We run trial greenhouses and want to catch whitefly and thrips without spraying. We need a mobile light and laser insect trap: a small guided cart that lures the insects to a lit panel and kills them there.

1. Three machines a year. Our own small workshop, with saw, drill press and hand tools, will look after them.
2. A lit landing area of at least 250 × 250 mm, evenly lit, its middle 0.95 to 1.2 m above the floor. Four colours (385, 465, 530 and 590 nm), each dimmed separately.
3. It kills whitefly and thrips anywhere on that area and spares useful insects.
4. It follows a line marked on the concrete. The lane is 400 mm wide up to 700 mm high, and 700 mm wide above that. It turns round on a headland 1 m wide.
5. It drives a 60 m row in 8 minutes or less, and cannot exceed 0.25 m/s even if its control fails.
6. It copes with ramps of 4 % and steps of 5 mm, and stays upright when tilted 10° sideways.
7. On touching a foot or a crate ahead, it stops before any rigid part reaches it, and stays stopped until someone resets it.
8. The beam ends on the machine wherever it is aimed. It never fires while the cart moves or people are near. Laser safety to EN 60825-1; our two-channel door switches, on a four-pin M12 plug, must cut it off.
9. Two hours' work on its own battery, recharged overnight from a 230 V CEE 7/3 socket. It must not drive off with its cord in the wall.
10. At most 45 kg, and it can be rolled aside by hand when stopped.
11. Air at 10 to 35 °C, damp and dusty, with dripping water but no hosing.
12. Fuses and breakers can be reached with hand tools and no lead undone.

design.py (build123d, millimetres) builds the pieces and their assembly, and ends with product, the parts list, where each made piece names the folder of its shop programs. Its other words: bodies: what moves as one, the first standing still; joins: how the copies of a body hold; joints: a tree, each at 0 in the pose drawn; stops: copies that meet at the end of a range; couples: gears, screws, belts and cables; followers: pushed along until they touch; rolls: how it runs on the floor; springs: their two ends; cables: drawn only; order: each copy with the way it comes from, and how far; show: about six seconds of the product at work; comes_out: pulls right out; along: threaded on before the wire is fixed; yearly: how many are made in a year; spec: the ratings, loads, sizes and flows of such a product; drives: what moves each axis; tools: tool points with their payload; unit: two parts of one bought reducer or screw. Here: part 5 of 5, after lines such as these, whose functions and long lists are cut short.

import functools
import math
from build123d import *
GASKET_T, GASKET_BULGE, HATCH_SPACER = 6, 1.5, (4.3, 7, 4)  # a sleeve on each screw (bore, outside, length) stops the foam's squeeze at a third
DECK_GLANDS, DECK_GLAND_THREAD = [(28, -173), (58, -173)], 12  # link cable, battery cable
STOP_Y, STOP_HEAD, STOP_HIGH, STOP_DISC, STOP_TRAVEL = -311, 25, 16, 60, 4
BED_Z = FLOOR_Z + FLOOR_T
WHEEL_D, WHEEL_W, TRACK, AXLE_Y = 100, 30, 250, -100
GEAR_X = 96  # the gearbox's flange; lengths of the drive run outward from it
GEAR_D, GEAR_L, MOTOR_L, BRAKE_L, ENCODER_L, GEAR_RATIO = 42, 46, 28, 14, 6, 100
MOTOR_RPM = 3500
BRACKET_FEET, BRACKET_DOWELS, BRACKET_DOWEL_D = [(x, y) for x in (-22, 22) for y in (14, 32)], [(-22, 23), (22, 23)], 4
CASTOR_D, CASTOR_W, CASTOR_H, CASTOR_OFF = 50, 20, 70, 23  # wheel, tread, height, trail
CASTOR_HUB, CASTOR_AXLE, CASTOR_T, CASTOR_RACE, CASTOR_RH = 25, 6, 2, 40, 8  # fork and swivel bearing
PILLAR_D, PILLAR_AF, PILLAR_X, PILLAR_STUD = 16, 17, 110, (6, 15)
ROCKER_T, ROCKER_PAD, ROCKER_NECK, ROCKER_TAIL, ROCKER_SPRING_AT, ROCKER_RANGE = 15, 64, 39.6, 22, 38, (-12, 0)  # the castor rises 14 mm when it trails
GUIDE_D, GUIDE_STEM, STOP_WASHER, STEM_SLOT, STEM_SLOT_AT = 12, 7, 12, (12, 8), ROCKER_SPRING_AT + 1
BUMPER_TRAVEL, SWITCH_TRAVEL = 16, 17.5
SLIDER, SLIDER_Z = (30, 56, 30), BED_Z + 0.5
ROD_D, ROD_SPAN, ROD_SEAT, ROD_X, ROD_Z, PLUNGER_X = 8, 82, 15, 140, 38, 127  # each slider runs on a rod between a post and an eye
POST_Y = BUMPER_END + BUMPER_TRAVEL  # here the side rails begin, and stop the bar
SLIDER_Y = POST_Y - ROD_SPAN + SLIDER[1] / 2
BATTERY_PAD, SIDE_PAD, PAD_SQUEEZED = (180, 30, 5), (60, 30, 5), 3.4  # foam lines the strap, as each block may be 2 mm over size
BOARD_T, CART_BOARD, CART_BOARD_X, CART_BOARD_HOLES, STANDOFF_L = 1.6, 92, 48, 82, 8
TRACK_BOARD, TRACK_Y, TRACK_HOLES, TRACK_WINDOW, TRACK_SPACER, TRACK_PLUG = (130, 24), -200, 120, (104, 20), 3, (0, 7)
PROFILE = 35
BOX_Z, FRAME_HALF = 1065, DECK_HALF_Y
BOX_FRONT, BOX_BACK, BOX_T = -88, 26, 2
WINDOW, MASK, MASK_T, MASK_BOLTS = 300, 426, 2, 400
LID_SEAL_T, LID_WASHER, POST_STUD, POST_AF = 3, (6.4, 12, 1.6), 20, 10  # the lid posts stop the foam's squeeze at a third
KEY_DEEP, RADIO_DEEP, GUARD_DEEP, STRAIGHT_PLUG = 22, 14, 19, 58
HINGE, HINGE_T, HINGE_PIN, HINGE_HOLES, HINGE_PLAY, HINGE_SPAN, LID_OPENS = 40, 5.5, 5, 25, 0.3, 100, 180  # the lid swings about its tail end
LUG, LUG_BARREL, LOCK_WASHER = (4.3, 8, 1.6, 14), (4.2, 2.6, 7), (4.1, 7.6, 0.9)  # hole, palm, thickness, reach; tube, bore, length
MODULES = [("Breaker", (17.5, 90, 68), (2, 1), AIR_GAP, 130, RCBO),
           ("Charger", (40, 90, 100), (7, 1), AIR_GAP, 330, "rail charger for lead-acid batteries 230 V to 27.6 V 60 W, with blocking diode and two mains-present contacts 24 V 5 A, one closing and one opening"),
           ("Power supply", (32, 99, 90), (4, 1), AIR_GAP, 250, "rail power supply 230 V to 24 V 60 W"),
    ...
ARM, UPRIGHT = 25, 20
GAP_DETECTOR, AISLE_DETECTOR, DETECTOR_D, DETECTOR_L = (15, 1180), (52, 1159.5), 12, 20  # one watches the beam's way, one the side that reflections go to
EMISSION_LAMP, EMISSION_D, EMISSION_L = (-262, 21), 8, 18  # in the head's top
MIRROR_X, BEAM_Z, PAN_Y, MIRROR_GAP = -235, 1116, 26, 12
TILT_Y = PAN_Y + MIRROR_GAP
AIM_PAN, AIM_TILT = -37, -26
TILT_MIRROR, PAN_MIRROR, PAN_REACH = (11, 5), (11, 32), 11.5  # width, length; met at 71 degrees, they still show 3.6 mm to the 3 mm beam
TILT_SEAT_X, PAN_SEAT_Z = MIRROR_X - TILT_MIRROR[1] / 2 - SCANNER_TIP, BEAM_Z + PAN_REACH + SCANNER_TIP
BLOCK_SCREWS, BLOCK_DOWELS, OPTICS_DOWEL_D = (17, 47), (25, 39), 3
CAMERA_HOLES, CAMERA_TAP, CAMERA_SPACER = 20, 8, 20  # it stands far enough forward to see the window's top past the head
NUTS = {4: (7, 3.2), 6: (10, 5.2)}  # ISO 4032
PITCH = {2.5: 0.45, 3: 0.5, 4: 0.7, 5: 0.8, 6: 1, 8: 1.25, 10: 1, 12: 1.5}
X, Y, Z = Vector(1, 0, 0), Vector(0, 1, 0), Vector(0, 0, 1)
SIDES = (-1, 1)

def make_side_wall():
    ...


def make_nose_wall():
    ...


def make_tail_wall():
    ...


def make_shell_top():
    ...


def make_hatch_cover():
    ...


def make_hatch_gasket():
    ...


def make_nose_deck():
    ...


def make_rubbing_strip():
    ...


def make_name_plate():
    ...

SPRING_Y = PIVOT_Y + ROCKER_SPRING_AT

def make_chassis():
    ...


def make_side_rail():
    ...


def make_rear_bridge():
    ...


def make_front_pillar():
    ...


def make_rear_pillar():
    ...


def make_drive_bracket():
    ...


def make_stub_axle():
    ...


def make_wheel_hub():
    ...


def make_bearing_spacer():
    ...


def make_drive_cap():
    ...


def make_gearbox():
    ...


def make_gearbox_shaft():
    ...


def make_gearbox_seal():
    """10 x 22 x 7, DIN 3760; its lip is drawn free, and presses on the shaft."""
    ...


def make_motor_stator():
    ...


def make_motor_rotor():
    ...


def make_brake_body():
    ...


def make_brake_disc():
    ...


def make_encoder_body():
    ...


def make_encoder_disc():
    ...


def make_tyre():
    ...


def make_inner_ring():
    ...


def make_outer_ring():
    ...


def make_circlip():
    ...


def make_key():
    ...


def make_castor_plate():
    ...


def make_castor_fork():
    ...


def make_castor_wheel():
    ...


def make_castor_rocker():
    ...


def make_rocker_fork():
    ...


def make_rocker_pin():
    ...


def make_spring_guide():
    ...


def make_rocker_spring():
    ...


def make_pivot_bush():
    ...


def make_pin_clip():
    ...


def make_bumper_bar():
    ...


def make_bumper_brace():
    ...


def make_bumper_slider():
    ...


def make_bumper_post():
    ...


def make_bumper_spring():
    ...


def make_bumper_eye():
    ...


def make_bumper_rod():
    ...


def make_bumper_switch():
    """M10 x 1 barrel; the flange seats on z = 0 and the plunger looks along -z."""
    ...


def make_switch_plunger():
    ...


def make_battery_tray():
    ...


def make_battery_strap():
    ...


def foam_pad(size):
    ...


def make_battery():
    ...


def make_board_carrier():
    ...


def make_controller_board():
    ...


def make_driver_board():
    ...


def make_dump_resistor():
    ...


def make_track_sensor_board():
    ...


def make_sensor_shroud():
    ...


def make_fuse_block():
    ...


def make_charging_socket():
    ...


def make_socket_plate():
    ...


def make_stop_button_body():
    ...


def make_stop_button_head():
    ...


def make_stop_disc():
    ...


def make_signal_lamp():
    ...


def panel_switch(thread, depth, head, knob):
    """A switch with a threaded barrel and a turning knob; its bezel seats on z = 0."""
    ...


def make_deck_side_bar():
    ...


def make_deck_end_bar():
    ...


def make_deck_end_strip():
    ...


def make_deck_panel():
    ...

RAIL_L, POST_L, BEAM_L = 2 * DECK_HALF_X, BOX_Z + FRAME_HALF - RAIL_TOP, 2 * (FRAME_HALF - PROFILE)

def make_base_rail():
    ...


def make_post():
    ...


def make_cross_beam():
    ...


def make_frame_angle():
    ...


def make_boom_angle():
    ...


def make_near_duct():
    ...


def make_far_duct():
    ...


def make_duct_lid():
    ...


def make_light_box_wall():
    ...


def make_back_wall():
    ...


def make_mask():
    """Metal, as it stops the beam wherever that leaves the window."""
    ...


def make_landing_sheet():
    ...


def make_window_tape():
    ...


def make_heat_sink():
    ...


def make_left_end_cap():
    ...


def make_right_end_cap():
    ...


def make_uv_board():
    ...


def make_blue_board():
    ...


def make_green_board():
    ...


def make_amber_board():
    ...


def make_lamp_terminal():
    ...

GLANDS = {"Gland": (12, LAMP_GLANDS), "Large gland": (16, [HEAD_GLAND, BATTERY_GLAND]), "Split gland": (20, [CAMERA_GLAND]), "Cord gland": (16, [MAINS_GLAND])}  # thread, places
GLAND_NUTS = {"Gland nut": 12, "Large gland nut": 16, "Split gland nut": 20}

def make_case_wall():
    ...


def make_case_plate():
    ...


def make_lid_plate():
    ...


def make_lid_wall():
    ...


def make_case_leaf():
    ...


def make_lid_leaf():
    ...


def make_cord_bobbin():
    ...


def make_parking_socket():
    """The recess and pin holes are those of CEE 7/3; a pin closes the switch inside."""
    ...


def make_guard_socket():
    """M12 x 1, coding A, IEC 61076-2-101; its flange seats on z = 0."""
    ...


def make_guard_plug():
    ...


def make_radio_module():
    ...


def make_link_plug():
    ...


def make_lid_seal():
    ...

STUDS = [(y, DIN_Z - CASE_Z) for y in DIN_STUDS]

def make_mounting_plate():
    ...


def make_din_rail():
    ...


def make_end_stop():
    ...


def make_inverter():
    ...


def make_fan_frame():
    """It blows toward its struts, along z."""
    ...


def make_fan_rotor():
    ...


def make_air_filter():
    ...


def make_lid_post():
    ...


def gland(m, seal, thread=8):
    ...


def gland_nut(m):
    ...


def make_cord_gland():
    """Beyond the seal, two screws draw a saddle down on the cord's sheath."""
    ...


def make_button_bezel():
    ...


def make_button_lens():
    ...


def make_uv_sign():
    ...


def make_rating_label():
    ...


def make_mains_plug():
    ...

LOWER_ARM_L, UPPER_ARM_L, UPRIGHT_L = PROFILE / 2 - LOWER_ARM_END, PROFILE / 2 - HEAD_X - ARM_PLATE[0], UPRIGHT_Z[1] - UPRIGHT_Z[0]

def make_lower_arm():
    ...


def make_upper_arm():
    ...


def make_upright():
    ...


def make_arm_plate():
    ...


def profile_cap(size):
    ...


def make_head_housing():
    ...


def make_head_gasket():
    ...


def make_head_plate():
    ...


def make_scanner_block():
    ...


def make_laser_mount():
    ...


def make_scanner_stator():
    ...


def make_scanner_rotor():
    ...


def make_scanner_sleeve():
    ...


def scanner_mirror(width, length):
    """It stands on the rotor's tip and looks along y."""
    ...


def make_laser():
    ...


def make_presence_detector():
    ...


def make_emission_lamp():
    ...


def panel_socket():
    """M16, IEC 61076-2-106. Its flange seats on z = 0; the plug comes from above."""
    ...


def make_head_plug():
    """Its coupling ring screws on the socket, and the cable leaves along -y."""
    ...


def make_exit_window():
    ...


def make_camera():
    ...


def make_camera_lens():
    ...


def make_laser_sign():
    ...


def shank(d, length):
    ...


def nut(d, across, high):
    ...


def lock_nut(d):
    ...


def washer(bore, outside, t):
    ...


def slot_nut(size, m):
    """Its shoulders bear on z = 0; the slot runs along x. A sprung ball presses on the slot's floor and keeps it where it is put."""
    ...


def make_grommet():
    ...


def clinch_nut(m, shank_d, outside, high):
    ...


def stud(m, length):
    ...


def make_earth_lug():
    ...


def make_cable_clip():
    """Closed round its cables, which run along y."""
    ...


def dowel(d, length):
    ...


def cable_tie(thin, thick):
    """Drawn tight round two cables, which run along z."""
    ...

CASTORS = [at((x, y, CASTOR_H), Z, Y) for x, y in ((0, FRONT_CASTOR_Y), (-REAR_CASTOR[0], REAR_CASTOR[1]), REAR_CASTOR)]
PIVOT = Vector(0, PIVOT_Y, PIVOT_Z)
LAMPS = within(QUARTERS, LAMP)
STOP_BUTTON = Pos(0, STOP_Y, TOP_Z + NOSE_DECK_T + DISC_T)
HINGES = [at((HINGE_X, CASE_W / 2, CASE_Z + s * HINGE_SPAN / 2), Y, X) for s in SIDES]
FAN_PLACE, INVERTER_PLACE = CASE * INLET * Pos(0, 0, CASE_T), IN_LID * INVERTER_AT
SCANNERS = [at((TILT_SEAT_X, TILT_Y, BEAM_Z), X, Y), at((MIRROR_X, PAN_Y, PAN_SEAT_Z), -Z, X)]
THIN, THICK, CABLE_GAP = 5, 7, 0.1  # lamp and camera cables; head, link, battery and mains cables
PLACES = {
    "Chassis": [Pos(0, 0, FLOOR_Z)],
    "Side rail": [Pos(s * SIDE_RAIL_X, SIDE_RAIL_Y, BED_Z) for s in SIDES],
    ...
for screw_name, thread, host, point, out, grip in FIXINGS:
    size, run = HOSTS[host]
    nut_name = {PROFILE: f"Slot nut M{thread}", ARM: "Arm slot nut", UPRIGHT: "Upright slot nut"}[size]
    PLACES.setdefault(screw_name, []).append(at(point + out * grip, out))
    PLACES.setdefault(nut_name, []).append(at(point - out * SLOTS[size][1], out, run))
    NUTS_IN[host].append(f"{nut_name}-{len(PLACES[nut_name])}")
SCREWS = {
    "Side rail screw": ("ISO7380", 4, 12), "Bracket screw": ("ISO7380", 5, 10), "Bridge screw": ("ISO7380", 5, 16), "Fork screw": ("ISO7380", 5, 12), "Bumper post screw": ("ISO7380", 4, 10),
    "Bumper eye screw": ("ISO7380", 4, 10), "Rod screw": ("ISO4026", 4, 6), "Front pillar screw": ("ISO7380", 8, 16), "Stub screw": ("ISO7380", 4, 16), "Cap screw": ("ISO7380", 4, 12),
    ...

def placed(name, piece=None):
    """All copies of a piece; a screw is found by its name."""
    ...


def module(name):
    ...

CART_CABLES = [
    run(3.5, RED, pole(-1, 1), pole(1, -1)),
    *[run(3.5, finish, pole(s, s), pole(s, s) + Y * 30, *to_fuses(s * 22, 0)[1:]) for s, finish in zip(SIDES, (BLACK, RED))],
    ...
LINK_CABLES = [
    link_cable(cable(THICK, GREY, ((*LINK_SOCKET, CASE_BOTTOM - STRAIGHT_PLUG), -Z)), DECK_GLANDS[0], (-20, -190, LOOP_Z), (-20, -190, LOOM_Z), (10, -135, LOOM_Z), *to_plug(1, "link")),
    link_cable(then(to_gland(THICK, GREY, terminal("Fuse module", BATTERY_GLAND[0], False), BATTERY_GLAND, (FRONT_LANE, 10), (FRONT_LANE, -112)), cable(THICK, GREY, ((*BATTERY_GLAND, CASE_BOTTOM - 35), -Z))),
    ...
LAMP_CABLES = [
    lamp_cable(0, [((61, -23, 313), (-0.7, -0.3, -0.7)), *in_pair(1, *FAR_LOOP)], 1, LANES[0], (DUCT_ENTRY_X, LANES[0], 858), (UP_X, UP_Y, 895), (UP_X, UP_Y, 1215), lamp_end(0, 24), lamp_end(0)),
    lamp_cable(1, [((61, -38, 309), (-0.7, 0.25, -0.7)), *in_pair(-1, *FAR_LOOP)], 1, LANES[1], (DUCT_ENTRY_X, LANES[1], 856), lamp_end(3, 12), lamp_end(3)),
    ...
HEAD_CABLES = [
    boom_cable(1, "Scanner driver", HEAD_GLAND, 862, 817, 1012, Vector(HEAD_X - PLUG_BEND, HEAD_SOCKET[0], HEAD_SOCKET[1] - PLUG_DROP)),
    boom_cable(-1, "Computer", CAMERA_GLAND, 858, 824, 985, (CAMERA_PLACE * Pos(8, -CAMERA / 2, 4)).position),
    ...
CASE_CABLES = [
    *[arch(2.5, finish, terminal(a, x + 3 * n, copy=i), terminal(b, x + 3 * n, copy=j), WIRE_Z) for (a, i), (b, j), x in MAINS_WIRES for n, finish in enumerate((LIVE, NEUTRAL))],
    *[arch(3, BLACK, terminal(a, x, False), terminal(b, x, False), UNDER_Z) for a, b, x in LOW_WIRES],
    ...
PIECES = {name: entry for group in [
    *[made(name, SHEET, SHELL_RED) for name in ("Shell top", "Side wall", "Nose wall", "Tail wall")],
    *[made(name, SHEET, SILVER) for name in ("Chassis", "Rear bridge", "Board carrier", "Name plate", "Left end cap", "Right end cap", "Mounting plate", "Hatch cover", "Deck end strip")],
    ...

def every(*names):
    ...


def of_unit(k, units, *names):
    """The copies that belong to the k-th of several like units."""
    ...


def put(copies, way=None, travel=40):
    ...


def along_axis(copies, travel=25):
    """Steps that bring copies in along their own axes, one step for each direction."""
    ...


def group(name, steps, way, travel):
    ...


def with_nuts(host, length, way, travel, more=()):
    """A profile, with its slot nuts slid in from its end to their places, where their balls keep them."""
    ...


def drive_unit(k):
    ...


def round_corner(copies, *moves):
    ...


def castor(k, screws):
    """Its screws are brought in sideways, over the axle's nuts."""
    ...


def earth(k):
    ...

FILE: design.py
def lamp_unit(k):
    mine, shine, run_ = functools.partial(of_unit, k, 4), LAMPS[k].z_axis.direction, LAMPS[k].x_axis.direction
    return group(f"lamp {k + 1}", [put(mine("Heat sink")), put(mine("UV board", "Blue board", "Green board", "Amber board"), shine, 10), *along_axis(mine("LED board screw"), 10), put(mine("Left end cap"), -run_, 10),
                                   put(mine("Right end cap"), run_, 10), *along_axis(mine("End cap screw"), 12), put(mine("Lamp terminal"), run_, 10)], -X, 100)


def scanner_unit(k, mirror_name):
    return put(of_unit(k, 2, "Scanner stator", "Scanner sleeve", "Scanner rotor") + every(mirror_name), -SCANNERS[k].z_axis.direction, 60)


def loop_clip(k):
    return [step for name in ("Loop clip", "Clip nut") for step in along_axis([f"{name}-{k + 1}"])]


ON_RAIL = every(*dict.fromkeys(m[0] for m in MODULES))
CASE_EARTHS, LID_EARTHS, PLATE_EARTHS = (0,), (1, 4), (2, 3)


def earthing(name, which, after=0):
    return [f"{name}-{after + k + 1}" for k in which]


ORDER = [
    put("Chassis-1"), put(every("Strap stud"), -Z, 20), put(every("Side rail"), Z), *along_axis("Side rail screw"), *drive_unit(0), *drive_unit(1), *along_axis("Bracket screw"),
    *group("bridge", [put("Rear bridge-1"), put(every("Pillar stud"), -Z, 20), *castor(1, every("Rear castor screw")[:4]), *castor(2, every("Rear castor screw")[4:]),
                      *along_axis("Castor nut"),
                      put(every("Rear pillar"), Z), put("Fuse block-1", Z), *along_axis("Fuse block screw")], Z, 130),
    *along_axis("Bridge screw"), put(every("Bridge nut"), Z, 20),
    {"group": "rocker", "steps": [put("Castor rocker-1"), *along_axis("Pivot bush"), *castor(0, every("Front castor screw"))]},
    put(every("Rocker fork", "Spring guide"), Z, 100), *along_axis("Fork screw"), put("Rocker spring-1", Z, 80), put("@rocker", Z, 100), put("Rocker pin-1", X, 70), put(every("Pin clip"), Z, 20),
    put("Stop washer-1", Z), *along_axis("Stop screw"),
    *[step for k in (0, 1) for step in group(f"bumper post {k + 1}", [put(f"Bumper post-{k + 1}"), put(of_unit(k, 2, "Bumper switch", "Switch plunger"), Y)], Z, 100)], *along_axis("Bumper post screw"),
    put(every("Bumper rod"), -Y), *along_axis("Rod screw", 10), put(every("Bumper spring"), -Y, 100), put(every("Bumper slider"), -Y, 100), put(every("Bumper eye"), -Y), *along_axis("Bumper eye screw"),
    *group("bumper", [put("Bumper bar-1"), put("Bumper brace-1", Z), *along_axis("Brace screw")], -Z, 50), *along_axis("Slider screw"),
    put(every("Sensor spacer"), Z), put("Track sensor board-1", Z, 100), *along_axis("Sensor screw"), put("Sensor shroud-1", -Z, 10), put("Dump resistor-1", Z, 100), *along_axis("Resistor screw"),
    put(every("Front pillar"), Z, 100), *along_axis("Front pillar screw"),
    put("Battery tray-1", Z, 110), put("Battery-1", Z, 110), put("Battery-2", Z, 110),
    *group("strap", [put("Battery strap-1"), put("Battery pad-1", -Z, 10), put("Side pad-1", X, 10), put("Side pad-2", -X, 10)], Z, 110), *along_axis("Strap nut"),
    *group("boards", [put("Board carrier-1"), put(every("Board standoff"), -Z, 10), put(every("Controller board", "Driver board"), Z), *along_axis("Board screw")], Z, 60), *along_axis("Carrier screw"),
    *group("shell", [put("Shell top-1"), put(every("Side wall"), -Z), put("Nose wall-1", -Z), put("Tail wall-1", -Z), *along_axis("Signal lamp"), *along_axis("Main switch"), *along_axis(["Switch nut-1"], 30),
                     *along_axis("Charging socket", 30), put("Socket plate-1", -Y, 30), *along_axis("Socket screw"), *along_axis("Name plate", 5), *along_axis("Deck gland"), *along_axis("Deck gland nut")], Z, 130),
    put("Rubbing strip-1", -X, 10), put("Rubbing strip-2", X, 10), *along_axis("Strip screw"),
    *group("nose deck", [put("Nose deck-1"), put("Stop disc-1", Z), put(every("Stop button body", "Stop button head"), Z), *along_axis(["Small switch nut-1"], 35)], Z, 50), *along_axis("Nose deck screw"),
    put("Hatch gasket-1", Z), put(every("Hatch spacer"), Z), put("Hatch cover-1", Z), *along_axis("Hatch screw"),
    *group("deck frame", [put(every("Deck side bar")), *along_axis("Deck end strip"), *along_axis("Deck strip screw")], Z, 40), *along_axis("Deck screw", 30), put(every("Deck end bar"), Z), put("Deck panel-1", Z),
    *with_nuts("Base rail-1", RAIL_L, Z, 40), *with_nuts("Base rail-2", RAIL_L, Z, 40), *along_axis("Rail bolt", 80),
    *with_nuts("Post-1", POST_L, Z, 40), *with_nuts("Post-2", POST_L, Z, 40), put(every("Frame angle")[:4], Z), *along_axis("Foot bolt"),
    *with_nuts("Cross beam-1", BEAM_L, -X, 50), *with_nuts("Cross beam-2", BEAM_L, -X, 50), put(every("Frame angle")[4:], -X), *along_axis("Beam bolt"),
    put(every("Near duct", "Far duct"), -X), *along_axis("Duct screw"),
    *along_axis("Post stud"),
    *group("control box", [put("Case plate-1"), put(earthing("Earth stud", CASE_EARTHS), -X, 15), put("Case wall-1", X), *along_axis(of_unit(0, 2, "Hinge nut"), 10), put("UV sign-1", -X, 5), put("Rating label-1", Z, 5),
                           put(every(*GLANDS), -Z), put(every(*GLAND_NUTS), Z, 12),
                           *group("rail", [put("Mounting plate-1"), put([*every("Stud"), *earthing("Earth stud", PLATE_EARTHS), "Clip stud-1"], -X, 15), put("DIN rail-1", X), *along_axis(every("Stud nut")[:3]),
                                           *earth(2), *earth(3), *loop_clip(0), put(every("End stop"), X, 20)], X, 100), *earth(0),
                           put(every("Fan frame", "Fan rotor"), X, 80), put("Air filter-1", -Z), *along_axis("Fan screw", 35), *along_axis(every("Vent nut")[:4], 12),
                           put(every("Key switch", "Laser key switch", "Radio module", "Guard socket", "Link socket", "Parking socket"), -Z), *along_axis("Parking screw"), round_corner(every("Parking nut"), Z * 36, X * 80),
                           put(every("Small switch nut")[1:] + every("Panel nut", "Link socket nut"), Z, 25),
                           put(every("Button bezel", "Button lens"), -Y), round_corner(["Switch nut-2"], Y * 28, X * 70), put(ON_RAIL, X, 110), put("Lid seal-1", X)], X, 100),
    *along_axis("Lid post", 130), *along_axis("Case nut", 130), *along_axis("Guard plug"), *along_axis("Link plug"),
    *group("lid", [put("Lid plate-1"), put([*earthing("Earth stud", LID_EARTHS), *every("Inverter stud"), "Clip stud-2"], X, 15), put("Lid wall-1", -X), *along_axis(of_unit(1, 2, "Hinge nut"), 10),
                   *earth(1), *earth(4), *loop_clip(1), put(every("Cord bobbin"), X), *along_axis("Bobbin screw"), put("Inverter-1", -X), *along_axis("Inverter nut"),
                   put("Air filter-2", X), *along_axis("Filter screw"), *along_axis(every("Vent nut")[4:])], X, 60),
    *[put(of_unit(k, 2, "Case leaf", "Lid leaf"), Y, 20) for k in (0, 1)], *along_axis("Hinge screw"), *along_axis("Lid washer"), *along_axis("Lid screw"),
    *[step for k in range(4) for step in lamp_unit(k)], *along_axis("Lamp screw", 80), put("Back wall-1", X), *along_axis("Back wall screw"), round_corner(every("Duct lid"), -X * 4, Z * 6, -X * 30),
    *group("light box", [put("Light box wall-1"), *along_axis("Clinch nut", 10), *along_axis("Arm nut", 10), put("Grommet-1", -Z)], -X, 130), *along_axis("Side screw"),
    *group("window", [put("Mask-1"), *[put(strip, X, 10) for strip in every("Window tape")], put("Landing sheet-1", X, 10)], -X, 30), *along_axis("Mask washer"), *along_axis("Mask screw"),
    *with_nuts("Lower arm-1", LOWER_ARM_L, -Z, 40, along_axis("Arm cap")), *with_nuts("Upper arm-1", UPPER_ARM_L, Z, 40, [put("Arm plate-1", -X), *along_axis("Arm end screw")]),
    put(every("Boom angle")[:2], -Z), put(every("Boom angle")[2:4], Z), *along_axis("Arm foot screw"), *along_axis("Arm screw"), *along_axis("Arm bolt", 40),
    *with_nuts("Upright-1", UPRIGHT_L, Y, 40, along_axis("Upright cap")), *along_axis("Cross bolt", 40), *along_axis("Arm plate screw"), put("Boom angle-5", Z), *along_axis("Cross angle screw"),
    *group("optics", [put("Head plate-1"), *along_axis("Head socket"), *along_axis("Head socket nut"), *along_axis(["Presence detector-2"]), *along_axis(["Detector nut-2"]),
                      *group("scanners", [put("Scanner block-1"), put(of_unit(0, 2, "Dowel"), -X, 10), scanner_unit(0, "Tilt mirror"), scanner_unit(1, "Pan mirror"), *along_axis("Clamp screw")], X, 30),
                      *group("laser", [put("Laser mount-1"), put(of_unit(1, 2, "Dowel"), -X, 10), put("Laser-1", Z), *along_axis("Set screw", 8)], X, 60), *along_axis("Optics screw"),
                      put(every("Camera spacer"), X), put(every("Camera", "Camera lens"), X), *along_axis("Camera screw")], X, 30),
    *along_axis("Head fixing screw", 60), put("Head gasket-1", X, 60),
    *group("housing", [put("Head housing-1"), put("Exit window-1", X, 5), put("Laser sign-1", -Y, 5),
                       *[step for name in ("Presence detector", "Detector nut", "Emission lamp", "Emission lamp nut") for step in along_axis([f"{name}-1"], 20)]], X, 60),
    *along_axis("Housing screw"),
    *along_axis("Head plug"), *along_axis("Cable clip"), *along_axis("Clip screw"), {"put": every("Cable tie", "Large cable tie"), "in_place": "tied"}, put("Mains plug-1", Z),
]


# ======== Joints
def hinge(name, on, moves, point, axis, **more):
    return {"name": name, "type": "hinge", "on": on, "moves": moves, "at": list(point), "axis": list(axis), **more}


def slide(name, moves, point, axis, travel):
    return {"name": name, "type": "slide", "on": "frame", "moves": moves, "at": list(point), "axis": list(axis), "range": [0, travel]}


def mirror_angles(y, z):
    """The joints' values that lay the beam on a point of the window, measured from its middle."""
    ahead, across = BOX_FRONT - MIRROR_X, y - PAN_Y
    pan = math.degrees(math.atan2(across, ahead))
    tilt = math.degrees(math.atan2(BOX_Z + z - BEAM_Z, math.hypot(ahead, across) + MIRROR_GAP))
    return {"pan": round((pan - AIM_PAN) / 2, 1), "tilt": round((tilt - AIM_TILT) / 2, 1)}


def aim(y, z, seconds=0.4):
    return {"move": mirror_angles(y, z), "seconds": seconds}


# The mirrors reach the window's edges and no further; beyond its corners the beam ends on the mask or in the head
PAN_RANGE, TILT_RANGE = [mirror_angles(s * WINDOW / 2, 0)["pan"] for s in SIDES], [mirror_angles(PAN_Y, s * WINDOW / 2)["tilt"] for s in SIDES]
HANDS, CASTOR_NAMES, LID_LOCKS = ("left", "right"), ("front", "left rear", "right rear"), ("lower lid screw", "upper lid screw")
UNSCREWED = 360 * SCREWS["Lid screw"][2] / PITCH[6]

if __name__ == "__main__":
    assembly = Compound(children=[
        *placed("Chassis", make_chassis()),  # Chassis
        *placed("Side rail", make_side_rail()),  # Side rail
        *placed("Drive bracket", make_drive_bracket()),  # Drive bracket
        *placed("Bracket dowel", dowel(BRACKET_DOWEL_D, 10)),  # Bracket dowel
        *placed("Gearbox", make_gearbox()),  # Gearbox
        *placed("Gearbox shaft", make_gearbox_shaft()),  # Gearbox shaft
        *placed("Gearbox seal", make_gearbox_seal()),  # Gearbox seal
        *placed("Motor stator", make_motor_stator()),  # Motor stator
        *placed("Motor rotor", make_motor_rotor()),  # Motor rotor
        *placed("Brake body", make_brake_body()),  # Brake body
        *placed("Brake disc", make_brake_disc()),  # Brake disc
        *placed("Encoder body", make_encoder_body()),  # Encoder body
        *placed("Encoder disc", make_encoder_disc()),  # Encoder disc
        *placed("Stub axle", make_stub_axle()),  # Stub axle
        *placed("Wheel hub", make_wheel_hub()),  # Wheel hub
        *placed("Tyre", make_tyre()),  # Tyre
        *placed("Inner ring", make_inner_ring()),  # Inner ring
        *placed("Outer ring", make_outer_ring()),  # Outer ring
        *placed("Bearing spacer", make_bearing_spacer()),  # Bearing spacer
        *placed("Circlip", make_circlip()),  # Circlip
        *placed("Key", make_key()),  # Key
        *placed("Drive cap", make_drive_cap()),  # Drive cap
        *placed("Rear bridge", make_rear_bridge()),  # Rear bridge
        *placed("Bridge nut", lock_nut(5)),  # Bridge nut
        *placed("Castor plate", make_castor_plate()),  # Castor plate
        *placed("Castor fork", make_castor_fork()),  # Castor fork
        *placed("Castor wheel", make_castor_wheel()),  # Castor wheel
        *placed("Castor nut", lock_nut(6)),  # Castor nut
        *placed("Front pillar", make_front_pillar()),  # Front pillar
        *placed("Rear pillar", make_rear_pillar()),  # Rear pillar
        *placed("Pillar stud", stud(*PILLAR_STUD)),  # Pillar stud
        *placed("Rocker fork", make_rocker_fork()),  # Rocker fork
        *placed("Castor rocker", make_castor_rocker()),  # Castor rocker
        *placed("Pivot bush", make_pivot_bush()),  # Pivot bush
        *placed("Rocker pin", make_rocker_pin()),  # Rocker pin
        *placed("Pin clip", make_pin_clip()),  # Pin clip
        *placed("Spring guide", make_spring_guide()),  # Spring guide
        *placed("Rocker spring", make_rocker_spring()),  # Rocker spring
        *placed("Stop washer", washer(4.3, STOP_WASHER, 1)),  # Stop washer
        *placed("Bumper bar", make_bumper_bar()),  # Bumper bar
        *placed("Bumper brace", make_bumper_brace()),  # Bumper brace
        *placed("Bumper slider", make_bumper_slider()),  # Bumper slider
        *placed("Bumper post", make_bumper_post()),  # Bumper post
        *placed("Bumper eye", make_bumper_eye()),  # Bumper eye
        *placed("Bumper rod", make_bumper_rod()),  # Bumper rod
        *placed("Bumper spring", make_bumper_spring()),  # Bumper spring
        *placed("Bumper switch", make_bumper_switch()),  # Bumper switch
        *placed("Switch plunger", make_switch_plunger()),  # Switch plunger
        *placed("Battery tray", make_battery_tray()),  # Battery tray
        *placed("Battery", make_battery()),  # Battery
        *placed("Battery strap", make_battery_strap()),  # Battery strap
        *placed("Battery pad", foam_pad(BATTERY_PAD)),  # Battery pad
        *placed("Side pad", foam_pad(SIDE_PAD)),  # Side pad
        *placed("Strap stud", stud(5, 15)),  # Strap stud
        *placed("Strap nut", lock_nut(5)),  # Strap nut
        *placed("Fuse block", make_fuse_block()),  # Fuse block
        *placed("Board carrier", make_board_carrier()),  # Board carrier
        *placed("Board standoff", washer(3, 4.2, STANDOFF_L)),  # Board standoff
        *placed("Controller board", make_controller_board()),  # Controller board
        *placed("Driver board", make_driver_board()),  # Driver board
        *placed("Track sensor board", make_track_sensor_board()),  # Track sensor board
        *placed("Sensor spacer", washer(3.2, 6, TRACK_SPACER)),  # Sensor spacer
        *placed("Sensor shroud", make_sensor_shroud()),  # Sensor shroud
        *placed("Dump resistor", make_dump_resistor()),  # Dump resistor
        *placed("Shell top", make_shell_top()),  # Shell top
        *placed("Hatch gasket", make_hatch_gasket()),  # Hatch gasket
        *placed("Hatch spacer", washer(*HATCH_SPACER)),  # Hatch spacer
        *placed("Hatch cover", make_hatch_cover()),  # Hatch cover
        *placed("Deck gland", gland(16, THICK + 0.4, DECK_GLAND_THREAD)),  # Deck gland
        *placed("Deck gland nut", gland_nut(16)),  # Deck gland nut
        *placed("Side wall", make_side_wall()),  # Side wall
        *placed("Nose wall", make_nose_wall()),  # Nose wall
        *placed("Tail wall", make_tail_wall()),  # Tail wall
        *placed("Rubbing strip", make_rubbing_strip()),  # Rubbing strip
        *placed("Name plate", make_name_plate()),  # Name plate
        *placed("Signal lamp", make_signal_lamp()),  # Signal lamp
        *placed("Main switch", panel_switch(22, 26, 29, 8)),  # Main switch
        *placed("Charging socket", make_charging_socket()),  # Charging socket
        *placed("Socket plate", make_socket_plate()),  # Socket plate
        *placed("Switch nut", nut(22, 25, 4)),  # Switch nut
        *placed("Nose deck", make_nose_deck()),  # Nose deck
        *placed("Stop disc", make_stop_disc()),  # Stop disc
        *placed("Stop button body", make_stop_button_body()),  # Stop button body
        *placed("Stop button head", make_stop_button_head()),  # Stop button head
        *placed("Small switch nut", nut(16, 19, 3)),  # Small switch nut
        *placed("Deck side bar", make_deck_side_bar()),  # Deck side bar
        *placed("Deck end bar", make_deck_end_bar()),  # Deck end bar
        *placed("Deck end strip", make_deck_end_strip()),  # Deck end strip
        *placed("Deck panel", make_deck_panel()),  # Deck panel
        *placed("Grommet", make_grommet()),  # Grommet
        *placed("Base rail", make_base_rail()),  # Base rail
        *placed("Post", make_post()),  # Post
        *placed("Cross beam", make_cross_beam()),  # Cross beam
        *placed("Frame angle", make_frame_angle()),  # Frame angle
        *placed("Near duct", make_near_duct()),  # Near duct
        *placed("Far duct", make_far_duct()),  # Far duct
        *placed("Duct lid", make_duct_lid()),  # Duct lid
        *placed("Case wall", make_case_wall()),  # Case wall
        *placed("Case plate", make_case_plate()),  # Case plate
        *placed("Lid post", make_lid_post()),  # Lid post
        *placed("Lid wall", make_lid_wall()),  # Lid wall
        *placed("Lid plate", make_lid_plate()),  # Lid plate
        *placed("Lid seal", make_lid_seal()),  # Lid seal
        *placed("Lid washer", washer(*LID_WASHER)),  # Lid washer
        *placed("Case nut", lock_nut(6)),  # Case nut
        *placed("Case leaf", make_case_leaf()),  # Case leaf
        *placed("Lid leaf", make_lid_leaf()),  # Lid leaf
        *placed("Hinge nut", clinch_nut(4, 5.4, 7.9, 2)),  # Hinge nut
        *placed("Cord bobbin", make_cord_bobbin()),  # Cord bobbin
        *placed("Loop clip", make_cable_clip()),  # Loop clip
        *placed("Clip stud", stud(4, 10)),  # Clip stud
        *placed("Clip nut", nut(4, *NUTS[4])),  # Clip nut
        *placed("Mounting plate", make_mounting_plate()),  # Mounting plate
        *placed("Stud", stud(4, 8)),  # Stud
        *placed("Earth stud", stud(4, 12)),  # Earth stud
        *placed("Earth lug", make_earth_lug()),  # Earth lug
        *placed("Lock washer", washer(*LOCK_WASHER)),  # Lock washer
        *placed("Stud nut", nut(4, *NUTS[4])),  # Stud nut
        *placed("DIN rail", make_din_rail()),  # DIN rail
        *module("Breaker"),  # Breaker
        *module("Charger"),  # Charger
        *module("Power supply"),  # Power supply
        *module("Changeover relay"),  # Changeover relay
        *module("Safety relay"),  # Safety relay
        *module("Laser relay"),  # Laser relay
        *module("Dimmer"),  # Dimmer
        *module("Fuse module"),  # Fuse module
        *module("Laser driver"),  # Laser driver
        *module("Scanner driver"),  # Scanner driver
        *module("Computer"),  # Computer
        *placed("End stop", make_end_stop()),  # End stop
        *placed("Inverter", make_inverter()),  # Inverter
        *placed("Inverter stud", stud(4, 10)),  # Inverter stud
        *placed("Inverter nut", nut(4, *NUTS[4])),  # Inverter nut
        *placed("Fan frame", make_fan_frame()),  # Fan frame
        *placed("Fan rotor", make_fan_rotor()),  # Fan rotor
        *placed("Air filter", make_air_filter()),  # Air filter
        *placed("Vent nut", nut(4, *NUTS[4])),  # Vent nut
        *placed("Gland", gland(12, 6.6)),  # Gland
        *placed("Large gland", gland(16, THICK + 0.4)),  # Large gland
        *placed("Split gland", gland(20, THIN + 0.4)),  # Split gland
        *placed("Cord gland", make_cord_gland()),  # Cord gland
        *placed("Gland nut", gland_nut(12)),  # Gland nut
        *placed("Large gland nut", gland_nut(16)),  # Large gland nut
        *placed("Split gland nut", gland_nut(20)),  # Split gland nut
        *placed("Key switch", panel_switch(16, KEY_DEEP, 19, 2)),  # Key switch
        *placed("Laser key switch", panel_switch(16, KEY_DEEP, 19, 2)),  # Laser key switch
        *placed("Radio module", make_radio_module()),  # Radio module
        *placed("Guard socket", make_guard_socket()),  # Guard socket
        *placed("Guard plug", make_guard_plug()),  # Guard plug
        *placed("Panel nut", nut(16, 19, 3)),  # Panel nut
        *placed("Link socket", panel_socket()),  # Link socket
        *placed("Link socket nut", nut(16, 19, 3)),  # Link socket nut
        *placed("Link plug", make_link_plug()),  # Link plug
        *placed("Parking socket", make_parking_socket()),  # Parking socket
        *placed("Parking nut", nut(4, *NUTS[4])),  # Parking nut
        *placed("Button bezel", make_button_bezel()),  # Button bezel
        *placed("Button lens", make_button_lens()),  # Button lens
        *placed("UV sign", make_uv_sign()),  # UV sign
        *placed("Rating label", make_rating_label()),  # Rating label
        *placed("Mains plug", make_mains_plug()),  # Mains plug
        *placed("Cable tie", cable_tie(THIN, THIN)),  # Cable tie
        *placed("Large cable tie", cable_tie(THIN, THICK)),  # Large cable tie
        *placed("Heat sink", make_heat_sink()),  # Heat sink
        *placed("Left end cap", make_left_end_cap()),  # Left end cap
        *placed("Right end cap", make_right_end_cap()),  # Right end cap
        *placed("UV board", make_uv_board()),  # UV board
        *placed("Blue board", make_blue_board()),  # Blue board
        *placed("Green board", make_green_board()),  # Green board
        *placed("Amber board", make_amber_board()),  # Amber board
        *placed("Lamp terminal", make_lamp_terminal()),  # Lamp terminal
        *placed("Light box wall", make_light_box_wall()),  # Light box wall
        *placed("Clinch nut", clinch_nut(6, 8.7, 11, 4)),  # Clinch nut
        *placed("Back wall", make_back_wall()),  # Back wall
        *placed("Mask", make_mask()),  # Mask
        *placed("Window tape", make_window_tape()),  # Window tape
        *placed("Landing sheet", make_landing_sheet()),  # Landing sheet
        *placed("Mask washer", washer(6.4, 18, 1.6)),  # Mask washer
        *placed("Lower arm", make_lower_arm()),  # Lower arm
        *placed("Upper arm", make_upper_arm()),  # Upper arm
        *placed("Upright", make_upright()),  # Upright
        *placed("Arm plate", make_arm_plate()),  # Arm plate
        *placed("Boom angle", make_boom_angle()),  # Boom angle
        *placed("Arm nut", clinch_nut(4, 5.4, 7.9, 2)),  # Arm nut
        *placed("Arm cap", profile_cap(ARM)),  # Arm cap
        *placed("Upright cap", profile_cap(UPRIGHT)),  # Upright cap
        *placed("Head plate", make_head_plate()),  # Head plate
        *placed("Head housing", make_head_housing()),  # Head housing
        *placed("Head gasket", make_head_gasket()),  # Head gasket
        *placed("Head socket", panel_socket()),  # Head socket
        *placed("Head socket nut", nut(16, 19, 3)),  # Head socket nut
        *placed("Head plug", make_head_plug()),  # Head plug
        *placed("Presence detector", make_presence_detector()),  # Presence detector
        *placed("Detector nut", nut(DETECTOR_D, 17, 3)),  # Detector nut
        *placed("Emission lamp", make_emission_lamp()),  # Emission lamp
        *placed("Emission lamp nut", nut(EMISSION_D, 10, 2)),  # Emission lamp nut
        *placed("Scanner block", make_scanner_block()),  # Scanner block
        *placed("Dowel", dowel(OPTICS_DOWEL_D, 8)),  # Dowel
        *placed("Scanner stator", make_scanner_stator()),  # Scanner stator
        *placed("Scanner sleeve", make_scanner_sleeve()),  # Scanner sleeve
        *placed("Scanner rotor", make_scanner_rotor()),  # Scanner rotor
        *placed("Tilt mirror", scanner_mirror(*TILT_MIRROR)),  # Tilt mirror
        *placed("Pan mirror", scanner_mirror(*PAN_MIRROR)),  # Pan mirror
        *placed("Laser mount", make_laser_mount()),  # Laser mount
        *placed("Laser", make_laser()),  # Laser
        *placed("Exit window", make_exit_window()),  # Exit window
        *placed("Laser sign", make_laser_sign()),  # Laser sign
        *placed("Camera spacer", washer(3.2, 6, CAMERA_SPACER)),  # Camera spacer
        *placed("Cable clip", make_cable_clip()),  # Cable clip
        *placed("Camera", make_camera()),  # Camera
        *placed("Camera lens", make_camera_lens()),  # Camera lens
        *placed("Slot nut M6", slot_nut(PROFILE, 6)),  # Slot nut M6
        *placed("Slot nut M4", slot_nut(PROFILE, 4)),  # Slot nut M4
        *placed("Arm slot nut", slot_nut(ARM, 4)),  # Arm slot nut
        *placed("Upright slot nut", slot_nut(UPRIGHT, 4)),  # Upright slot nut
        *placed("Post stud", shank(6, POST_STUD)),  # Post stud
        *placed("Side rail screw"),  # Side rail screw
        *placed("Bracket screw"),  # Bracket screw
        *placed("Bridge screw"),  # Bridge screw
        *placed("Fork screw"),  # Fork screw
        *placed("Bumper post screw"),  # Bumper post screw
        *placed("Bumper eye screw"),  # Bumper eye screw
        *placed("Front pillar screw"),  # Front pillar screw
        *placed("Stub screw"),  # Stub screw
        *placed("Cap screw"),  # Cap screw
        *placed("Front castor screw"),  # Front castor screw
        *placed("Rear castor screw"),  # Rear castor screw
        *placed("Stop screw"),  # Stop screw
        *placed("Rod screw"),  # Rod screw
        *placed("Slider screw"),  # Slider screw
        *placed("Brace screw"),  # Brace screw
        *placed("Fuse block screw"),  # Fuse block screw
        *placed("Carrier screw"),  # Carrier screw
        *placed("Board screw"),  # Board screw
        *placed("Sensor screw"),  # Sensor screw
        *placed("Strip screw"),  # Strip screw
        *placed("Socket screw"),  # Socket screw
        *placed("Nose deck screw"),  # Nose deck screw
        *placed("Deck screw"),  # Deck screw
        *placed("Rail bolt"),  # Rail bolt
        *placed("Lid screw"),  # Lid screw
        *placed("End cap screw"),  # End cap screw
        *placed("LED board screw"),  # LED board screw
        *placed("Mask screw"),  # Mask screw
        *placed("Arm end screw"),  # Arm end screw
        *placed("Arm bolt"),  # Arm bolt
        *placed("Housing screw"),  # Housing screw
        *placed("Optics screw"),  # Optics screw
        *placed("Set screw"),  # Set screw
        *placed("Camera screw"),  # Camera screw
        *placed("Foot bolt"),  # Foot bolt
        *placed("Beam bolt"),  # Beam bolt
        *placed("Duct screw"),  # Duct screw
        *placed("Lamp screw"),  # Lamp screw
        *placed("Back wall screw"),  # Back wall screw
        *placed("Side screw"),  # Side screw
        *placed("Arm foot screw"),  # Arm foot screw
        *placed("Arm screw"),  # Arm screw
        *placed("Cross angle screw"),  # Cross angle screw
        *placed("Cross bolt"),  # Cross bolt
        *placed("Arm plate screw"),  # Arm plate screw
        *placed("Clip screw"),  # Clip screw
        *placed("Head fixing screw"),  # Head fixing screw
        *placed("Clamp screw"),  # Clamp screw
        *placed("Hatch screw"),  # Hatch screw
        *placed("Deck strip screw"),  # Deck strip screw
        *placed("Fan screw"),  # Fan screw
        *placed("Filter screw"),  # Filter screw
        *placed("Resistor screw"),  # Resistor screw
        *placed("Hinge screw"),  # Hinge screw
        *placed("Bobbin screw"),  # Bobbin screw
        *placed("Parking screw"),  # Parking screw
    ])

product = {
    "name": "Mobile light and laser insect trap for greenhouses",
    "yearly": 3,
    "pieces": PIECES,
    "bodies": {
        "frame": ["Chassis-1"],
        **{f"{hand} wheel": of_unit(k, 2, "Wheel hub", "Tyre", "Outer ring", "Bearing spacer", "Drive cap", "Cap screw", "Key", "Gearbox shaft") for k, hand in enumerate(HANDS)},
        **{f"{hand} rotor": of_unit(k, 2, "Motor rotor", "Brake disc", "Encoder disc") for k, hand in enumerate(HANDS)},
        "rocker": [*every("Castor rocker", "Pivot bush", "Front castor screw"), "Castor plate-1"],
        **{f"{name} fork": [f"Castor fork-{k + 1}"] for k, name in enumerate(CASTOR_NAMES)},
        **{f"{name} castor": [f"Castor wheel-{k + 1}"] for k, name in enumerate(CASTOR_NAMES)},
        "bumper": every("Bumper bar", "Bumper brace", "Bumper slider", "Slider screw", "Brace screw"),
        **{f"{hand} plunger": [f"Switch plunger-{k + 1}"] for k, hand in enumerate(HANDS)},
        "stop button": ["Stop button head-1"],
        "tilt mirror": ["Scanner rotor-1", "Tilt mirror-1"],
        "pan mirror": ["Scanner rotor-2", "Pan mirror-1"],
        "fan": ["Fan rotor-1"],
        "lid": [*every("Lid plate", "Lid wall", "Lid leaf", "Lid washer", "Inverter", "Inverter stud", "Inverter nut", "Filter screw", "Cord bobbin", "Bobbin screw"),
                *of_unit(1, 2, "Hinge screw", "Hinge nut", "Air filter", "Vent nut", "Loop clip", "Clip stud", "Clip nut"),
                *[copy for name in ("Earth stud", "Earth lug", "Lock washer") for copy in earthing(name, LID_EARTHS)], *earthing("Stud nut", LID_EARTHS, len(STUDS))],
        **{name: [copy] for name, copy in zip(LID_LOCKS, every("Lid screw"))},
    },
    "joins": [
        # Screws in the wheel drives, the rocker, the bumper and the head are set with threadlocker, which is not listed as a join
        # The shell and the control box are TIG welded, and ground flush outside.
        *[[wall, "Shell top-1", "weld"] for wall in every("Side wall", "Nose wall", "Tail wall")],
        *[[side, end, "weld"] for side in every("Side wall") for end in ("Nose wall-1", "Tail wall-1")],
        ["Case wall-1", "Case plate-1", "weld"], ["Lid wall-1", "Lid plate-1", "weld"],
        *[[f"Name plate-{k}", f"Side wall-{k}", "glue"] for k in (1, 2)],
        *[[f"Tyre-{k}", f"Wheel hub-{k}", "glue"] for k in (1, 2)],
        *[[f"Outer ring-{k + 1}", f"Wheel hub-{k // 2 + 1}", "press"] for k in range(4)],
        *[[copy, host, "press"] for name, host in (("Pivot bush", "Castor rocker-1"), ("Board standoff", "Board carrier-1"), ("Signal lamp", "Nose wall-1"), ("Stud", "Mounting plate-1"), ("Strap stud", "Chassis-1"), ("Clinch nut", "Light box wall-1"), ("Arm nut", "Light box wall-1"),
                                                   ("Pillar stud", "Rear bridge-1"), ("Inverter stud", "Lid plate-1"), ("Arm cap", "Lower arm-1"), ("Upright cap", "Upright-1")) for copy in every(name)],
        *[[copy, host, "press"] for which, host in ((CASE_EARTHS, "Case plate-1"), (LID_EARTHS, "Lid plate-1"), (PLATE_EARTHS, "Mounting plate-1")) for copy in earthing("Earth stud", which)],
        *[[copy, host, "press"] for k, host in enumerate(("Case wall-1", "Lid wall-1")) for copy in of_unit(k, 2, "Hinge nut")],
        ["Clip stud-1", "Mounting plate-1", "press"], ["Clip stud-2", "Lid plate-1", "press"],
        *[[copy, f"Drive bracket-{k // 2 + 1}", "press"] for k, copy in enumerate(every("Bracket dowel"))],
        *[[copy, host, "press"] for k, host in enumerate(("Scanner block-1", "Laser mount-1")) for copy in of_unit(k, 2, "Dowel")],
        *[[sleeve, "Scanner block-1", "clamp"] for sleeve in every("Scanner sleeve")],
        *[["Deck panel-1", bar, "rests"] for bar in every("Deck side bar")],
        ["Duct lid-1", "Near duct-1", "snap"], ["Duct lid-2", "Far duct-1", "snap"],
        *[[copy, "DIN rail-1", "snap"] for copy in ON_RAIL + every("End stop")],
        *[[f"Lamp terminal-{k + 1}", f"Right end cap-{k + 1}", "glue"] for k in range(4)],
        *[[strip, sheet, "glue"] for strip in every("Window tape") for sheet in ("Mask-1", "Landing sheet-1")],
        *[[pad, "Battery strap-1", "glue"] for pad in every("Battery pad", "Side pad")],
        ["Sensor shroud-1", "Chassis-1", "glue"], ["Exit window-1", "Head housing-1", "glue"], ["Lid seal-1", "Case wall-1", "glue"], ["UV sign-1", "Case plate-1", "glue"], ["Laser sign-1", "Head housing-1", "glue"],
        ["Rating label-1", "Case wall-1", "glue"],
    ],

    "joints": [
        *[hinge(f"{hand} wheel", "frame", f"{hand} wheel", (s * TRACK / 2, AXLE_Y, WHEEL_D / 2), X) for s, hand in zip(SIDES, HANDS)],
        *[hinge(f"{hand} rotor", "frame", f"{hand} rotor", (s * (GEAR_X - GEAR_L - MOTOR_L / 2), AXLE_Y, WHEEL_D / 2), X) for s, hand in zip(SIDES, HANDS)],
        hinge("rocker", "frame", "rocker", PIVOT, X, range=list(ROCKER_RANGE)),
        *[hinge(f"{name} swivel", "frame" if k else "rocker", f"{name} fork", CASTORS[k].position - Z * CASTOR_RH, Z) for k, name in enumerate(CASTOR_NAMES)],
        *[hinge(f"{name} castor", f"{name} fork", f"{name} castor", (CASTORS[k] * Pos(-CASTOR_OFF, 0, CASTOR_D / 2 - CASTOR_H)).position, X) for k, name in enumerate(CASTOR_NAMES)],
        slide("bumper", "bumper", (ROD_X, SLIDER_Y, ROD_Z), Y, BUMPER_TRAVEL),
        *[slide(f"{hand} plunger", f"{hand} plunger", (s * PLUNGER_X, POST_Y, ROD_Z), Y, SWITCH_TRAVEL) for s, hand in zip(SIDES, HANDS)],
        slide("stop button", "stop button", STOP_BUTTON.position, -Z, STOP_TRAVEL),
        hinge("tilt", "frame", "tilt mirror", (TILT_SEAT_X + 8, TILT_Y, BEAM_Z), -X, range=TILT_RANGE),
        hinge("pan", "frame", "pan mirror", (MIRROR_X, PAN_Y, PAN_SEAT_Z - 8), Z, range=PAN_RANGE),
        hinge("fan", "frame", "fan", FAN_PLACE.position, Z),
        *[{"name": name, "type": "screw", "on": "frame", "moves": name, "at": list(place.position), "axis": list(X), "pitch": PITCH[6], "range": [0, UNSCREWED], "comes_out": True}
          for name, place in zip(LID_LOCKS, PLACES["Lid screw"])],
        hinge("lid", "frame", "lid", (HINGES[0] * Pos(0, 0, HINGE_T)).position, Z, range=[0, LID_OPENS], holds_by="hand", after=dict.fromkeys(LID_LOCKS, UNSCREWED)),
    ],
    "stops": [
        {"joint": "rocker", "at": ROCKER_RANGE[0], "between": ["Castor rocker-1", "Spring guide-1"]}, {"joint": "rocker", "at": ROCKER_RANGE[1], "between": ["Castor rocker-1", "Stop washer-1"]},
        {"joint": "bumper", "at": 0, "between": ["Bumper slider-2", "Bumper eye-2"]}, {"joint": "bumper", "at": BUMPER_TRAVEL, "between": ["Bumper bar-1", "Side rail-2"]},
        {"joint": "lid", "at": 0, "between": ["Lid plate-1", "Lid post-1"]}, {"joint": "lid", "at": LID_OPENS, "between": ["Lid leaf-1", "Case leaf-1"]},
    ],
    "couples": [{"follows": f"{hand} rotor", "drive": f"{hand} wheel", "ratio": GEAR_RATIO, "between": [f"Motor rotor-{k + 1}", f"Gearbox shaft-{k + 1}"], "unit": True} for k, hand in enumerate(HANDS)],
    "followers": [{"joint": f"{hand} plunger", "between": [f"Switch plunger-{k + 1}", f"Bumper slider-{k + 1}"], "toward": -1} for k, hand in enumerate(HANDS)],
    "springs": [
        {"copy": "Rocker spring-1", "from": ["frame", [0, SPRING_Y, BED_Z]], "to": ["rocker", [0, SPRING_Y, CASTOR_H]]},
        *[{"copy": f"Bumper spring-{k + 1}", "from": ["frame", [s * ROD_X, POST_Y, ROD_Z]], "to": ["bumper", [s * ROD_X, SLIDER_Y + SLIDER[1] / 2, ROD_Z]]} for k, s in enumerate(SIDES)],
    ],
    "rolls": {"along": [0, -1, 0], "wheels": [*[[f"{hand} wheel", f"Tyre-{k + 1}"] for k, hand in enumerate(HANDS)], *[[f"{name} castor", f"Castor wheel-{k + 1}"] for k, name in enumerate(CASTOR_NAMES)]]},
    "drives": [
        *[{"joint": f"{hand} wheel", "by": [f"Motor stator-{k + 1}", f"Motor rotor-{k + 1}"], "rated": 3, "peak": 4, "speed": 6 * MOTOR_RPM / GEAR_RATIO, "brake": True} for k, hand in enumerate(HANDS)],
        *[{"joint": name, "by": [f"Scanner stator-{k + 1}", f"Scanner rotor-{k + 1}"], "rated": 0.004, "peak": 0.014, "speed": 3000} for k, name in enumerate(("tilt", "pan"))],
    ],
    # The tool is the beam: its point is where it leaves the last mirror
    "tools": [{"on": "Pan mirror-1", "at": [MIRROR_X, PAN_Y, BEAM_Z], "payload_kg": 0}],
    # Supply rails
    #   24 V battery (two 12 V 12 Ah in series) > 25 A fuse > main switch. At "run": 3 A fuse > controller board, and 15 A fuse > two cores of the battery cable (4 x 1.5 mm2) > fuse module.
    #   At "push": 1 A fuse > driver board > both brakes, with all else dead, so that the cart can be rolled off an obstacle or to its charger.
    #   Pushed, the motors generate 130 V per m/s. From 32 V the driver board's chopper takes that to the dump resistor (22 ohm, 1.45 A), which holds back 260 N, more than the tyres grip:
    #   the cart rolls freely up to 0.25 m/s, and the rail stays under 34 V.
    #   Both chargers lie on the battery side of the main switch, each with a 5 A fuse: the charging socket, and the 60 W charger by the battery cable's other two cores.
    #   24 V trap rail, 14 A peak: fuse module > computer (0.6 A), fan, inverter (2.7 A), key switch, safety relay > scanner driver (6 A peak) and laser relay > laser driver (3 A peak).
    #   24 V drive rail, 1.7 A peak, and 24 V brake rail, 0.4 A: controller board > link cable (12 x 0.34 mm2) > charger's opening contact > parking socket's switch > a contact of the safety relay each > back to the driver board.
    #   5 V, 1 A: a converter on each of the two boards > processor, encoders, track sensor; hall sensors, chopper.
    #   230 V: orange cord (3 x 1 mm2, polyurethane) > first breaker > charger and changeover relay; inverter > second breaker > changeover relay > power supply.
    #   The changeover relay rests on the inverter; key switch > charger's closing contact > its 24 V coil. With the key or the main switch off the lamps are dark, and the cord only charges.
    #   24 V lamp rail, 2.5 A: power supply > dimmers, radio module. With the cord out and the key or the main switch off, there is no 230 V in the box.
    #   Earth: the cord's core > its own stud, which bonds case and mounting plate; a lead each from there to the two supplies and the lid, and one from the lid to the inverter.
    # Stop circuit
    #   Both channels of the safety relay run through the stop button and both bumper switches. It drops the drive rail, the brake rail, the scanners and the laser,
    #   and stays down until the lit button is pressed and let go, with the key on. A motor that runs on cannot feed the brakes, which have a rail of their own.
    #   The cart can move only while its own plug sits in the parking socket, with the cord on its bobbins. Should another plug sit there, the charger's opening contact still cuts the drive and brake rails while the cord is live.
    #   The charging socket's third pin holds the motor drivers off too.
    # Laser circuit
    #   Both channels of the laser relay run through the laser's own key and the guard socket, which takes the greenhouse's door switches or, for attended trials, the bridging plug.
    #   The relay stays down until that key is turned to "start", and lights the emission lamp while it feeds the driver. The cart drives and the panel shines with that key out.
    #   The driver fires only on three live signals: both presence detectors in series, "stands" from the controller board (brakes set, cart upright) and the scanner driver's "in position".
    # Loads
    #   Wheel motors (0.065 N m/A; 0.65 A rated and 0.86 A peak through a gearbox of 72 %; hall sensors): driver board, motor cables. Brakes (0.2 A): its two switches, brake cables.
    #   Encoders, track sensor, stop button, bumper switches, signal lamps: controller board, a cable each. Computer and controller talk both ways through the link cable and its socket.
    #   Lamps (four boards each, 70 to 190 mA a board, 2.0 A in all and 2.3 A when warm): a dimmer each (24 V and the grey bus are looped from one to the next), lamp cables through the ducts, terminal, two leads to each board.
    #   Scanners, laser (2.5 A pulses), presence detectors and emission lamp: scanner driver and laser driver, head cable (18 cores), head socket. Camera: computer, USB cable.
    #   Key switch: safety relay, changeover relay and inverter. Lit button: safety relay. Fan: fuse module. It carries off the box's 48 W with a rise of 9 K.
    "cables": CART_CABLES + LINK_CABLES + LAMP_CABLES + HEAD_CABLES + CASE_CABLES,
    "order": ORDER,
    "show": [
        {"move": {"roll": 240}, "seconds": 2}, {"light": True, "seconds": 0.4},
        aim(140, 140), aim(-140, 140), aim(140, -140), aim(-140, -140), aim(20, 0),
        {"move": {"roll": 0, "pan": 0, "tilt": 0}, "seconds": 2},
    ],
    "spec": {"grams": 40000, "volts": 24, "watts": 210},
}
